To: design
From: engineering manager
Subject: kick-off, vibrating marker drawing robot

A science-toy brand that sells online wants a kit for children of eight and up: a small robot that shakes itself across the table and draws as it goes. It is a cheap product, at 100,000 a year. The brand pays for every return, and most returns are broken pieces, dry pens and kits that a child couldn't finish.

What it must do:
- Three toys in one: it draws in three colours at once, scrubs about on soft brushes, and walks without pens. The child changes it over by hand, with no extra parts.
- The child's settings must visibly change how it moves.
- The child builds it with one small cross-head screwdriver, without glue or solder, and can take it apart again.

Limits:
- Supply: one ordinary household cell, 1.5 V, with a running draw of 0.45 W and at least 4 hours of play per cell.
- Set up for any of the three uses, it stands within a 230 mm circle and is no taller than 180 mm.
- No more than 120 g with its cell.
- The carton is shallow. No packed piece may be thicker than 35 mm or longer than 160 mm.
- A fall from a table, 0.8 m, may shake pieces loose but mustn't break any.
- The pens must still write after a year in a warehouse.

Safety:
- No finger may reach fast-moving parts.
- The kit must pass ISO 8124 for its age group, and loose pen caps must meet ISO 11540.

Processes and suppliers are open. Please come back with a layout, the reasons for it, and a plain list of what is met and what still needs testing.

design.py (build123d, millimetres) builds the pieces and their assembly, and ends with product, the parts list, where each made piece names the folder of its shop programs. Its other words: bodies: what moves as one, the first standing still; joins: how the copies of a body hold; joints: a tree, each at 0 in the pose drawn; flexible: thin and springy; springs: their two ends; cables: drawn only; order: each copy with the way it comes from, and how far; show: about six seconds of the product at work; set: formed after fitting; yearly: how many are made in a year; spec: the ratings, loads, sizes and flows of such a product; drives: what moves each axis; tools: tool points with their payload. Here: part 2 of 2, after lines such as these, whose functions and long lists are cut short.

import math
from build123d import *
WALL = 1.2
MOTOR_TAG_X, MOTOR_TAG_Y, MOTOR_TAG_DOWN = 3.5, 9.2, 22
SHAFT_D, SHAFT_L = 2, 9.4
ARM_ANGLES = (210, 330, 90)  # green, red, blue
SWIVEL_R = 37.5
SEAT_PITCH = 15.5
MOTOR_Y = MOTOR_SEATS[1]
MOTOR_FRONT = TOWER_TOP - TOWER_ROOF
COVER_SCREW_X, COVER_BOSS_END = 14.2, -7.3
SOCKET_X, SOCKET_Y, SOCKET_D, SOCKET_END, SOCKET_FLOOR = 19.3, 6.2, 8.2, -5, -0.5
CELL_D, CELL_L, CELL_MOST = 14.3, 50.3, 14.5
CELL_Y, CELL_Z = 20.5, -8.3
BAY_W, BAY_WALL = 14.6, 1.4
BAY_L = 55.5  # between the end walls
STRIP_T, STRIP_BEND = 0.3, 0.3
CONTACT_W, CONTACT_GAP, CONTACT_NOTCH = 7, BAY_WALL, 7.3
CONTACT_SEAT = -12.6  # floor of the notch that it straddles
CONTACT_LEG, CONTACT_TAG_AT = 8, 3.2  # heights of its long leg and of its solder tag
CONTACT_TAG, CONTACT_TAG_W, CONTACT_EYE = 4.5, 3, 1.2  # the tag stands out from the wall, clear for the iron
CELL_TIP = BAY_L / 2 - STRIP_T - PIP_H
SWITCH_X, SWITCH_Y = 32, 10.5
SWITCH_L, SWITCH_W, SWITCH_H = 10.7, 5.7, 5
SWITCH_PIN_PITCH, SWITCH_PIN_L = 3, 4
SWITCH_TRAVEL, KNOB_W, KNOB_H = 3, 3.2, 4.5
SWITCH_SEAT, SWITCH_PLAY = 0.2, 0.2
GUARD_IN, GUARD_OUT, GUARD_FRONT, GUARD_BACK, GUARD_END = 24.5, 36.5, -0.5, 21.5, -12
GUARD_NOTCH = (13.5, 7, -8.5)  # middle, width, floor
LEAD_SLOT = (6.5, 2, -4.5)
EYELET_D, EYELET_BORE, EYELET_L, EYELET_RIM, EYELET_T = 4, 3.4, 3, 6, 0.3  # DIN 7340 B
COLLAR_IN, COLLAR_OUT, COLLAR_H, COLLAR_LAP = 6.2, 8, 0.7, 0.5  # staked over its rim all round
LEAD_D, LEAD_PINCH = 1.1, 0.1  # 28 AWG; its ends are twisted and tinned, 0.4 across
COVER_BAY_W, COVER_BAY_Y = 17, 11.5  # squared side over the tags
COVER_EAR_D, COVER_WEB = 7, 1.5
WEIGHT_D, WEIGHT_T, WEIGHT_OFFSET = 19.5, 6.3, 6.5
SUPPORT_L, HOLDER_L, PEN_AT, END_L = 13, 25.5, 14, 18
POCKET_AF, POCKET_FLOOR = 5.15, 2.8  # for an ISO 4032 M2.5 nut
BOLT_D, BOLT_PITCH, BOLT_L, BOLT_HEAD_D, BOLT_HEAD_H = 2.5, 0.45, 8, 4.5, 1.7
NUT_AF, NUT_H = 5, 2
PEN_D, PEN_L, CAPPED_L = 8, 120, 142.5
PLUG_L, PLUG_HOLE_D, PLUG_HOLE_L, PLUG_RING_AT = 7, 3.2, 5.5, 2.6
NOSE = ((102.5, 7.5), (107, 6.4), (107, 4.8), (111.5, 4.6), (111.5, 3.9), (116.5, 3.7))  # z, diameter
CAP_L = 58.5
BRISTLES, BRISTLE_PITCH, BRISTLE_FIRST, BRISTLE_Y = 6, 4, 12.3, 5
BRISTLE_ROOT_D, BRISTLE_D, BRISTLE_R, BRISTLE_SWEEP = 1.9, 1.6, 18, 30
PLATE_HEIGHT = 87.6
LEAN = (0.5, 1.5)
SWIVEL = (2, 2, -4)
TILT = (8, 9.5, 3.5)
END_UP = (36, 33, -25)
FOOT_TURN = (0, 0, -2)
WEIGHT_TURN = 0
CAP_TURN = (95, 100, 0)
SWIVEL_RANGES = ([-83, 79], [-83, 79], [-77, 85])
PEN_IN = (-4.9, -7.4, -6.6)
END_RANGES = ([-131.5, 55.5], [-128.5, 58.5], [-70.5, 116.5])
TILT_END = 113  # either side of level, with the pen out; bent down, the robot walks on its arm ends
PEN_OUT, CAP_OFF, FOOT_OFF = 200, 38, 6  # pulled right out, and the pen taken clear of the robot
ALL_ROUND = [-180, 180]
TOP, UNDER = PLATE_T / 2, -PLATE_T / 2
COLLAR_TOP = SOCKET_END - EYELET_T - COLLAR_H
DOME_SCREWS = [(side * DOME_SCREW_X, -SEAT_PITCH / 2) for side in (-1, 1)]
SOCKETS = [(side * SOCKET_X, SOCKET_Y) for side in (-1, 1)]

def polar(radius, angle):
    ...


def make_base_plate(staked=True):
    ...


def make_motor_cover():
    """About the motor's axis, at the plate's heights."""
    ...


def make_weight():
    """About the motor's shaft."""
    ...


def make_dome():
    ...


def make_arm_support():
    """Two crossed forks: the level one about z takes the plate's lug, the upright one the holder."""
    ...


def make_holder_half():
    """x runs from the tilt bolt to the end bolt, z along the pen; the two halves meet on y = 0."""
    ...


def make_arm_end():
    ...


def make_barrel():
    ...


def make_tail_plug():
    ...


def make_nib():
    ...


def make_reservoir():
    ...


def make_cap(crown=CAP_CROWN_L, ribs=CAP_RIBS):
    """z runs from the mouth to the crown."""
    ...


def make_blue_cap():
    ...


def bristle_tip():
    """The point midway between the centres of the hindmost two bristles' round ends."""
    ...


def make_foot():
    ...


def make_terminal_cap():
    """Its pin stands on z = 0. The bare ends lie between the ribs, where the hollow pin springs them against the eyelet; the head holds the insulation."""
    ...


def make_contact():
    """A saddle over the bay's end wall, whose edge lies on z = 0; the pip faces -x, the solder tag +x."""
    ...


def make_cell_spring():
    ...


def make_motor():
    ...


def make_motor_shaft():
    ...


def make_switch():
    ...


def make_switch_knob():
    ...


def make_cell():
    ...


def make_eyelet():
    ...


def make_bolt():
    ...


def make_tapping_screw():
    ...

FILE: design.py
def make_nut():
    with BuildPart() as nut:
        with BuildSketch():
            RegularPolygon(NUT_AF / 2, 6, major_radius=False)
        extrude(amount=NUT_H)
        with BuildSketch(Plane.XZ):
            Polygon((BOLT_D / 2, 0), (NUT_AF / 2 - 0.1, 0), (NUT_AF / 2 + 0.5, 0.4), (NUT_AF / 2 + 0.5, NUT_H - 0.4), (NUT_AF / 2 - 0.1, NUT_H), (BOLT_D / 2, NUT_H), align=None)
        revolve(axis=Axis.Z, mode=Mode.INTERSECT)
    return nut.part


# Where everything stands
ARMS = range(3)
COLOURS = ("Green", "Red", "Blue")
FLIP = Rot(180, 0, 0)
CHASSIS = Pos(0, 0, PLATE_HEIGHT) * Rot(*LEAN, 0)
MOTOR = CHASSIS * Pos(0, MOTOR_Y, MOTOR_FRONT)
SWITCH = CHASSIS * Pos(SWITCH_X, SWITCH_Y, SWITCH_SEAT)
SUPPORTS = [CHASSIS * Rot(0, 0, ARM_ANGLES[k]) * Pos(SWIVEL_R, 0, 0) * Rot(0, 0, SWIVEL[k]) for k in ARMS]
HOLDERS = [SUPPORTS[k] * Pos(SUPPORT_L, 0, 0) * Rot(0, -TILT[k], 0) for k in ARMS]
ENDS = [HOLDERS[k] * Pos(HOLDER_L, 0, 0) * Rot(0, -END_UP[k], 0) * Rot(90, 0, 0) for k in ARMS]


def point(place, x=0, y=0, z=0):
    return list((place * Pos(x, y, z)).position)


def way(place, x=0, y=0, z=0):
    return list((place * Pos(x, y, z)).position - place.position)


def pen_drop(k, swivel=0, tilt=0, turn=0):
    clamp = SUPPORTS[k] * Rot(0, 0, swivel) * Pos(SUPPORT_L, 0, 0) * Rot(0, -TILT[k] - tilt, 0) * Pos(PEN_AT, 0, 0) * Rot(0, 0, FOOT_TURN[k] + turn)
    x, _, z = bristle_tip()
    lowest = min(point(clamp, x + row * BRISTLE_PITCH, side * BRISTLE_Y, z)[2] for row in range(BRISTLES) for side in (-1, 1))
    return (lowest - BRISTLE_D / 2) / way(clamp, z=1)[2]


DROPS = [pen_drop(k) for k in ARMS]
PENS = [HOLDERS[k] * Pos(PEN_AT, 0, -DROPS[k]) * Rot(0, 0, FOOT_TURN[k]) for k in ARMS]
# Each pivot's z points to the bolt's head; the green arm's end bolt is put in from the other side.
PIVOTS = [*SUPPORTS, *[SUPPORTS[k] * Pos(SUPPORT_L, 0, 0) * Rot(90, 0, 0) for k in ARMS], *[HOLDERS[k] * Pos(HOLDER_L, 0, 0) * Rot(90 if k else -90, 0, 0) * Rot(0, 0, 90) for k in ARMS]]
CONTACTS = [CHASSIS * Pos(0, CELL_Y, CONTACT_SEAT) * Rot(0, 0, turn) * Pos((BAY_L + CONTACT_GAP) / 2, 0, 0) for turn in (0, 180)]  # plus, minus
CELL_AXIS = CHASSIS * Pos(0, CELL_Y, CELL_Z) * Rot(0, 90, 0)

if __name__ == "__main__":
    support, half, arm_end, bolt, nut = make_arm_support(), make_holder_half(), make_arm_end(), make_bolt(), make_nut()
    barrel, cap, plug, nib, reservoir, foot = make_barrel(), make_cap(), make_tail_plug(), make_nib(), make_reservoir(), make_foot()
    screw, contact, eyelet, terminal_cap = make_tapping_screw(), make_contact(), make_eyelet(), make_terminal_cap()
    capped = [Pos(0, 0, CAPPED_L - CAP_L) * Rot(0, 0, turn) for turn in CAP_TURN]
    assembly = Compound(children=[
        CHASSIS * make_base_plate(),  # Base plate-1
        MOTOR * make_motor(),  # Motor-1
        MOTOR * make_motor_shaft(),  # Motor shaft-1
        MOTOR * Pos(0, 0, SHAFT_L - WEIGHT_T) * Rot(0, 0, WEIGHT_TURN) * make_weight(),  # Weight-1
        CHASSIS * Pos(0, MOTOR_Y, 0) * make_motor_cover(),  # Motor cover-1
        CHASSIS * Pos(0, -SEAT_PITCH / 2, TOP) * make_dome(),  # Dome-1
        *[CHASSIS * Pos(side * COVER_SCREW_X, MOTOR_Y, COVER_BOSS_END - COVER_WEB) * FLIP * screw for side in (-1, 1)],  # Tapping screw
        *[CHASSIS * Pos(x, y, TOP + WALL) * screw for x, y in DOME_SCREWS],  # Tapping screw
        SWITCH * make_switch(),  # Switch-1
        SWITCH * Pos(0, -SWITCH_TRAVEL / 2, 0) * make_switch_knob(),  # Switch knob-1
        *[place * contact for place in CONTACTS],  # Contact
        CELL_AXIS * Pos(0, 0, STRIP_T - BAY_L / 2) * make_cell_spring(),  # Cell spring-1
        CELL_AXIS * Pos(0, 0, CELL_TIP - CELL_L) * make_cell(),  # Cell-1
        *[CHASSIS * Pos(x, y, SOCKET_END) * FLIP * eyelet for x, y in SOCKETS],  # Eyelet
        *[CHASSIS * Pos(x, y, SOCKET_FLOOR) * FLIP * terminal_cap for x, y in SOCKETS],  # Terminal cap
        *[place * support for place in SUPPORTS],  # Arm support
        *[place * turn * half for place in HOLDERS for turn in (Rot(0, 0, 0), FLIP)],  # Holder half
        *[place * arm_end for place in ENDS],  # Arm end
        *[place * Pos(0, 0, POCKET_FLOOR) * bolt for place in PIVOTS],  # Bolt
        *[place * FLIP * Pos(0, 0, POCKET_FLOOR) * nut for place in PIVOTS],  # Nut
        PENS[0] * barrel,  # Green barrel-1
        PENS[1] * barrel,  # Red barrel-1
        PENS[2] * barrel,  # Blue barrel-1
        PENS[0] * capped[0] * cap,  # Green cap-1
        PENS[1] * capped[1] * cap,  # Red cap-1
        PENS[2] * capped[2] * make_blue_cap(),  # Blue cap-1
        *[place * plug for place in PENS],  # Tail plug
        *[place * Pos(0, 0, PLUG_L) * reservoir for place in PENS],  # Reservoir
        PENS[0] * Pos(0, 0, PEN_L) * nib,  # Green nib-1
        PENS[1] * Pos(0, 0, PEN_L) * nib,  # Red nib-1
        PENS[2] * Pos(0, 0, PEN_L) * nib,  # Blue nib-1
        PENS[0] * foot,  # Green foot-1
        PENS[1] * foot,  # Yellow foot-1
        PENS[2] * foot,  # Blue foot-1
    ])

FEET = ("Green foot-1", "Yellow foot-1", "Blue foot-1")
GREY, BLACK = "#8c8f90 plastic", "#17181a plastic"
GREEN, RED, BLUE = "#62c655 plastic", "#dc1a24 plastic", "#1c82dc plastic"
MOTOR_NAME = "small brushed DC motor FA-130RA-18100, 1.5 to 3 V, 5900 rpm at 1.5 V"
SWITCH_NAME = "slide switch SS12F15, SPDT with ears, 0.5 A 50 V"


def moulded(folder, material, finish):
    return {"folder": folder, "material": material, "finish": finish}


def lead(finish, *stations):
    """A 28 AWG lead under the plate, through (point, direction) pairs at the plate's own sizes."""
    return {"d": LEAD_D, "finish": finish, "through": [["frame", point(CHASSIS, *at), way(CHASSIS, *toward)] for at, toward in stations]}


def put(copies, place, direction, travel):
    return {"put": copies, "from": way(place, *direction), "travel": travel}


def setting(swivel, tilt, turn, end, cap=0):
    """All three arms set alike, each pen slid so that its foot stays on the floor."""
    move = {}
    for k, colour in enumerate(COLOURS):
        arm = colour.lower()
        move |= {f"{arm} swivel": swivel, f"{arm} tilt": tilt, f"{arm} end": end - END_UP[k], f"{arm} cap": cap,
                 f"{arm} pen.turn": turn, f"{arm} pen.slide": round(DROPS[k] - pen_drop(k, swivel, tilt, turn), 2)}
    return move


ABOVE, BELOW, OUTWARD = (0, 0, 1), (0, 0, -1), (1, 0, 0)
bodies = {"frame": ["Base plate-1"], "rotor": ["Motor shaft-1", "Weight-1"], "knob": ["Switch knob-1"]}
joins = [["Base plate-1", "Switch-1", "stake"], ["Contact-1", "Base plate-1", "press"], ["Contact-2", "Base plate-1", "press"], ["Cell spring-1", "Contact-2", "solder"],
         ["Cell-1", "Base plate-1", "snap"], ["Motor-1", "Base plate-1", "press"], ["Motor cover-1", "Motor-1", "press"], ["Weight-1", "Motor shaft-1", "press"], *[["Base plate-1", f"Eyelet-{n}", "stake"] for n in (1, 2)],
         *[[f"Terminal cap-{n}", f"Eyelet-{n}", "press"] for n in (1, 2)]]
joints = [
    {"name": "motor", "type": "hinge", "on": "frame", "moves": "rotor", "at": point(MOTOR), "axis": way(MOTOR, z=1)},
    {"name": "switch", "type": "slide", "on": "frame", "moves": "knob", "at": point(SWITCH), "axis": way(SWITCH, y=1), "range": [0, SWITCH_TRAVEL], "holds_by": ["Switch-1", "Switch knob-1"]},
]
order = [
    {"put": ["Base plate-1"]},
    put(["Switch-1", "Switch knob-1"], CHASSIS, ABOVE, 15),
    put(["Contact-1"], CHASSIS, BELOW, 15),
    {"group": "minus", "steps": [{"put": ["Contact-2"]}, put(["Cell spring-1"], CHASSIS, (1, 0, 0), 5)]},
    put(["@minus"], CHASSIS, BELOW, 15),
    put(["Eyelet-1", "Eyelet-2"], CHASSIS, BELOW, 15),
    put(["Motor-1", "Motor shaft-1"], CHASSIS, BELOW, 40),
    put(["Motor cover-1"], CHASSIS, BELOW, 20),
    put(["Tapping screw-1", "Tapping screw-2"], CHASSIS, BELOW, 20),
    put(["Weight-1"], CHASSIS, ABOVE, 10),  # flush with the shaft's end; a pin through the cover's hub backs the shaft meanwhile
    put(["Terminal cap-1", "Terminal cap-2"], CHASSIS, BELOW, 20),
    put(["Dome-1"], CHASSIS, ABOVE, 25),
    put(["Tapping screw-3", "Tapping screw-4"], CHASSIS, ABOVE, 30),
    put(["Cell-1"], CHASSIS, BELOW, 20),  # by hand it goes in at a slant, minus end first against the spring
]
for k, colour in enumerate(COLOURS):
    n, arm = k + 1, colour.lower()
    fork, halves, paddle = f"Arm support-{n}", [f"Holder half-{2 * n - 1}", f"Holder half-{2 * n}"], f"Arm end-{n}"
    pen, lid, tail, wick, tip = f"{colour} barrel-1", f"{colour} cap-1", f"Tail plug-{n}", f"Reservoir-{n}", f"{colour} nib-1"
    bodies[f"{arm} support"] = [fork, f"Bolt-{n}", f"Nut-{n}", f"Bolt-{n + 3}", f"Nut-{n + 3}"]
    bodies[f"{arm} holder"] = [*halves, f"Bolt-{n + 6}", f"Nut-{n + 6}"]
    bodies[f"{arm} end"] = [paddle]
    bodies[f"{arm} pen"] = [pen, tail, wick, tip]
    bodies[f"{arm} cap"] = [lid]
    bodies[f"{arm} foot"] = [FEET[k]]
    joins += [[tip, pen, "press"], [tail, pen, "press"]]
    # To draw, foot and cap come off, and the pen is pulled out and put back nib down.
    foot_off = {f"{arm} foot.slide": FOOT_OFF}
    joints += [
        {"name": f"{arm} swivel", "type": "hinge", "on": "frame", "moves": f"{arm} support", "at": point(SUPPORTS[k]), "axis": way(SUPPORTS[k], z=1), "range": SWIVEL_RANGES[k],
         "holds_by": [fork, "Base plate-1"], "lifted": True},
        {"name": f"{arm} tilt", "type": "hinge", "on": f"{arm} support", "moves": f"{arm} holder", "at": point(HOLDERS[k]), "axis": way(HOLDERS[k], y=-1), "range": [-TILT_END - TILT[k], TILT_END - TILT[k]],
         "after": {**foot_off, f"{arm} pen.slide": PEN_OUT}, "holds_by": [fork, halves[0]], "lifted": True},
        {"name": f"{arm} end", "type": "hinge", "on": f"{arm} holder", "moves": f"{arm} end", "at": point(ENDS[k]), "axis": way(ENDS[k], z=1), "range": END_RANGES[k],
         "holds_by": [halves[0], paddle]},
        {"name": f"{arm} pen", "type": "turn-slide", "on": f"{arm} holder", "moves": f"{arm} pen", "at": point(HOLDERS[k], PEN_AT), "axis": way(PENS[k], z=1), "range": {"slide": [PEN_IN[k], PEN_OUT], "turn": ALL_ROUND},
         "holds_by": [halves[0], pen], "lifted": True, "comes_out": True, "after": foot_off},
        {"name": f"{arm} cap", "type": "slide", "on": f"{arm} pen", "moves": f"{arm} cap", "at": point(PENS[k], z=NOSE[0][0]), "axis": way(PENS[k], z=1), "range": [0, CAP_OFF],
         "holds_by": [lid, pen], "comes_out": True},
        {"name": f"{arm} foot", "type": "turn-slide", "on": f"{arm} pen", "moves": f"{arm} foot", "at": point(PENS[k]), "axis": way(PENS[k], z=-1), "range": {"slide": [0, FOOT_OFF], "turn": ALL_ROUND},
         "holds_by": [FEET[k], tail], "lifted": True, "comes_out": True},
    ]
    fasten = [[put([f"Nut-{i + 1}"], PIVOTS[i], BELOW, 8), put([f"Bolt-{i + 1}"], PIVOTS[i], ABOVE, 12)] for i in (k, k + 3, k + 6)]
    order += [
        put([fork], SUPPORTS[k], OUTWARD, 15), *fasten[0],
        put(halves[:1], HOLDERS[k], OUTWARD, 15), put(halves[1:], HOLDERS[k], OUTWARD, 40), *fasten[1],
        put([paddle], ENDS[k], OUTWARD, 15), *fasten[2],
        {"group": f"{arm} marker", "steps": [{"put": [pen]}, put([wick], PENS[k], BELOW, 105), put([tail], PENS[k], BELOW, 10), put([tip], PENS[k], ABOVE, 30), put([lid], PENS[k], ABOVE, 40)]},
        put([f"@{arm} marker"], PENS[k], ABOVE, 85),
        put([FEET[k]], PENS[k], BELOW, 10),
    ]

# Supply: one rail, 1.5 V from an alkaline AA cell, 0.3 A running and 0.9 A for 0.1 s at the start; no driver, board, sensor or fuse.
# Switch and contacts go into the plate bare; the battery leads are then soldered from below, to tags and pins that stand clear of the plastic.
# Cell plus - contact - red lead - switch - red lead - right eyelet - red motor lead - motor - black motor lead - left eyelet - black lead - contact - spring - cell minus.
TAG_X, TAG_Z = BAY_L / 2 + CONTACT_GAP + STRIP_T + CONTACT_TAG - CONTACT_TAG_W / 2, CONTACT_SEAT + CONTACT_TAG_AT + STRIP_T
PIN_Z = SWITCH_SEAT - SWITCH_H - SWITCH_PIN_L
MOUTH_Z, MOUTH_R = COLLAR_TOP - (LEAD_D - LEAD_PINCH) / 2, EYELET_RIM / 2 - 2 * COLLAR_LAP
MOTOR_TAG_Z, MOTOR_LEAD_Y = MOTOR_FRONT - MOTOR_TAG_DOWN, MOTOR_Y + MOTOR_TAG_Y


def terminal(side, angle):
    """A lead's last stations: its insulation ends under the cap's head, and its bare end turns into the eyelet there."""
    x, y = polar(1, angle)
    return [((side * (SOCKET_X + r * x), SOCKET_Y + r * y, MOUTH_Z), (-side * x, -y, 0)) for r in (COLLAR_OUT / 2 + 0.5, MOUTH_R)]

cables = [
    lead("red plastic", ((TAG_X, CELL_Y, TAG_Z), (0, 0.3, 1)), ((GUARD_OUT - 2, GUARD_BACK + 1.6, -3), (1, 0, 0.1)), ((GUARD_OUT + 1.6, GUARD_BACK - 2.5, -3), (0, -1, -0.4)),
         ((GUARD_OUT + 1.6, GUARD_NOTCH[0] + 1, -7.5), (-0.2, -0.4, -1)), ((GUARD_OUT - 1, GUARD_NOTCH[0], -9.8), (-1, 0, 0)), ((SWITCH_X + 0.7, SWITCH_Y + SWITCH_PIN_PITCH, PIN_Z), (-1, 0, 0.4))),
    lead("red plastic", ((SWITCH_X - 0.7, SWITCH_Y, PIN_Z + 1), (-1, -0.2, 0)), ((GUARD_IN + BAY_WALL, LEAD_SLOT[0], MOUTH_Z), (-1, -0.1, 0)), *terminal(1, 0)),
    *[lead(finish, ((side * (MOTOR_TAG_X + 0.2), MOTOR_LEAD_Y, MOTOR_TAG_Z), (side, 0, 0)), ((side * (COVER_BAY_W / 2 + 1), MOTOR_LEAD_Y, MOTOR_TAG_Z), (side, 0, 0)),
           ((side * (SOCKET_X - 2), MOTOR_LEAD_Y + 2, MOUTH_Z - 1), (side * 0.6, 1, 0.3)), *terminal(side, -90)) for side, finish in ((1, "red plastic"), (-1, "black plastic"))],
    lead("black plastic", ((-TAG_X, CELL_Y, TAG_Z), (0, -1, 0.5)), ((-TAG_X, SOCKET_Y + 6, MOUTH_Z), (0.1, -1, 0)), *terminal(-1, 0)),
]

product = {
    "name": "Three-in-one vibrating drawing robot",
    "yearly": 100000,
    "pieces": {
        "Base plate": {**moulded("base_plate", "ABS", BLACK), "set": True},
        "Motor cover": moulded("motor_cover", "ABS", BLACK),
        "Weight": moulded("weight", "acetal (POM)", BLACK),
        "Dome": moulded("dome", "PP", "clear"),  # clarified copolymer, which survives a drop
        "Arm support": moulded("arm_support", "ABS", GREY),
        "Holder half": {**moulded("holder_half", "ABS", GREY), "flexible": True},  # a 1.5 mm strap, whose bow springs 0.1 over the pen; its boss is stiff
        "Arm end": moulded("arm_end", "ABS", GREY),
        "Green barrel": moulded("barrel", "PP", GREEN),
        "Red barrel": moulded("barrel", "PP", RED),
        "Blue barrel": moulded("barrel", "PP", BLUE),
        "Green cap": moulded("cap", "PP", GREEN),
        "Red cap": moulded("cap", "PP", RED),
        "Blue cap": moulded("blue_cap", "PP", BLUE),
        "Tail plug": moulded("tail_plug", "PP", BLACK),
        "Green foot": moulded("foot", "TPE", "#7fcb45 plastic"),  # all three 85 Shore A
        "Yellow foot": moulded("foot", "TPE", "#ffdc14 plastic"),
        "Blue foot": moulded("foot", "TPE", "#23309a plastic"),
        "Terminal cap": moulded("terminal_cap", "LDPE", BLACK),
        "Contact": {"folder": "contact", "material": "brass C260", "finish": "nickel"},
        "Cell spring": {"folder": "cell_spring", "material": "spring steel", "finish": "nickel"},
        "Motor": {"bought": MOTOR_NAME, "material": "steel", "finish": "zinc steel", "grams": 16.6},
        "Motor shaft": {"bought": MOTOR_NAME, "material": "steel", "finish": "steel", "grams": 0.3},
        "Switch": {"bought": SWITCH_NAME, "material": "zinc steel", "finish": "zinc steel", "grams": 0.9},
        "Switch knob": {"bought": SWITCH_NAME, "material": "pom", "finish": BLACK, "grams": 0.1},
        "Cell": {"bought": "CELL AA", "finish": "copper", "grams": 23},
        "Eyelet": {"bought": "brass eyelet DIN 7340 B 4 x 0.3 x 3, rim 6", "material": "brass", "finish": "brass", "grams": 0.1},
        **{f"{colour} nib": {"bought": "bonded polyester fibre nib 2 x 24", "material": "polyester", "finish": f"{colour.lower()} felt", "grams": 0.08} for colour in COLOURS},
        "Reservoir": {"bought": "polyester fibre ink reservoir 4.5 x 94, filled", "material": "polyester", "finish": "white felt", "grams": 1},
        "Bolt": {"bought": "pan head screw M2.5x8, cross recess, JIS B1111, nylon locking patch", "material": "steel", "finish": "zinc steel", "grams": 0.42,
                 "threads": [{"male": True, "d": BOLT_D, "pitch": BOLT_PITCH, "from": [0, 0, 0], "to": [0, 0, -BOLT_L]}]},
        "Nut": {"bought": "ISO4032 M2.5", "finish": "zinc steel"},
        "Tapping screw": {"bought": "TAPPING 2.2x8", "finish": "zinc steel"},
    },
    "bodies": bodies,
    "joins": joins,
    "joints": joints,
    "drives": [{"joint": "motor", "by": ["Motor-1", "Motor shaft-1"], "rated": 0.00035, "peak": 0.0014, "speed": 26000}],  # on one cell: 4,400 rpm, and the weight pulls with 3.2 N
    "tools": [{"on": f"Holder half-{2 * k + 1}", "at": point(HOLDERS[k], PEN_AT), "payload_kg": 0.008} for k in ARMS],
    "springs": [{"copy": "Cell spring-1", "from": ["frame", point(CELL_AXIS, z=STRIP_T - BAY_L / 2)], "to": ["frame", point(CELL_AXIS, z=CELL_TIP - CELL_L)]}],
    "cables": cables,
    "order": order,
    "show": [
        {"move": setting(25, 6, 0, -70, CAP_OFF), "seconds": 1.2},
        {"move": setting(0, 0, 90, 35), "seconds": 1.2},
        {"move": {"switch": SWITCH_TRAVEL}, "seconds": 0.3},
        {"move": {"motor": 7200}, "seconds": 3.5, "steady": True},
        {"move": {"switch": 0}, "seconds": 0.3},
    ],
    "spec": {"grams": 105, "volts": 1.5, "watts": 0.45},
}
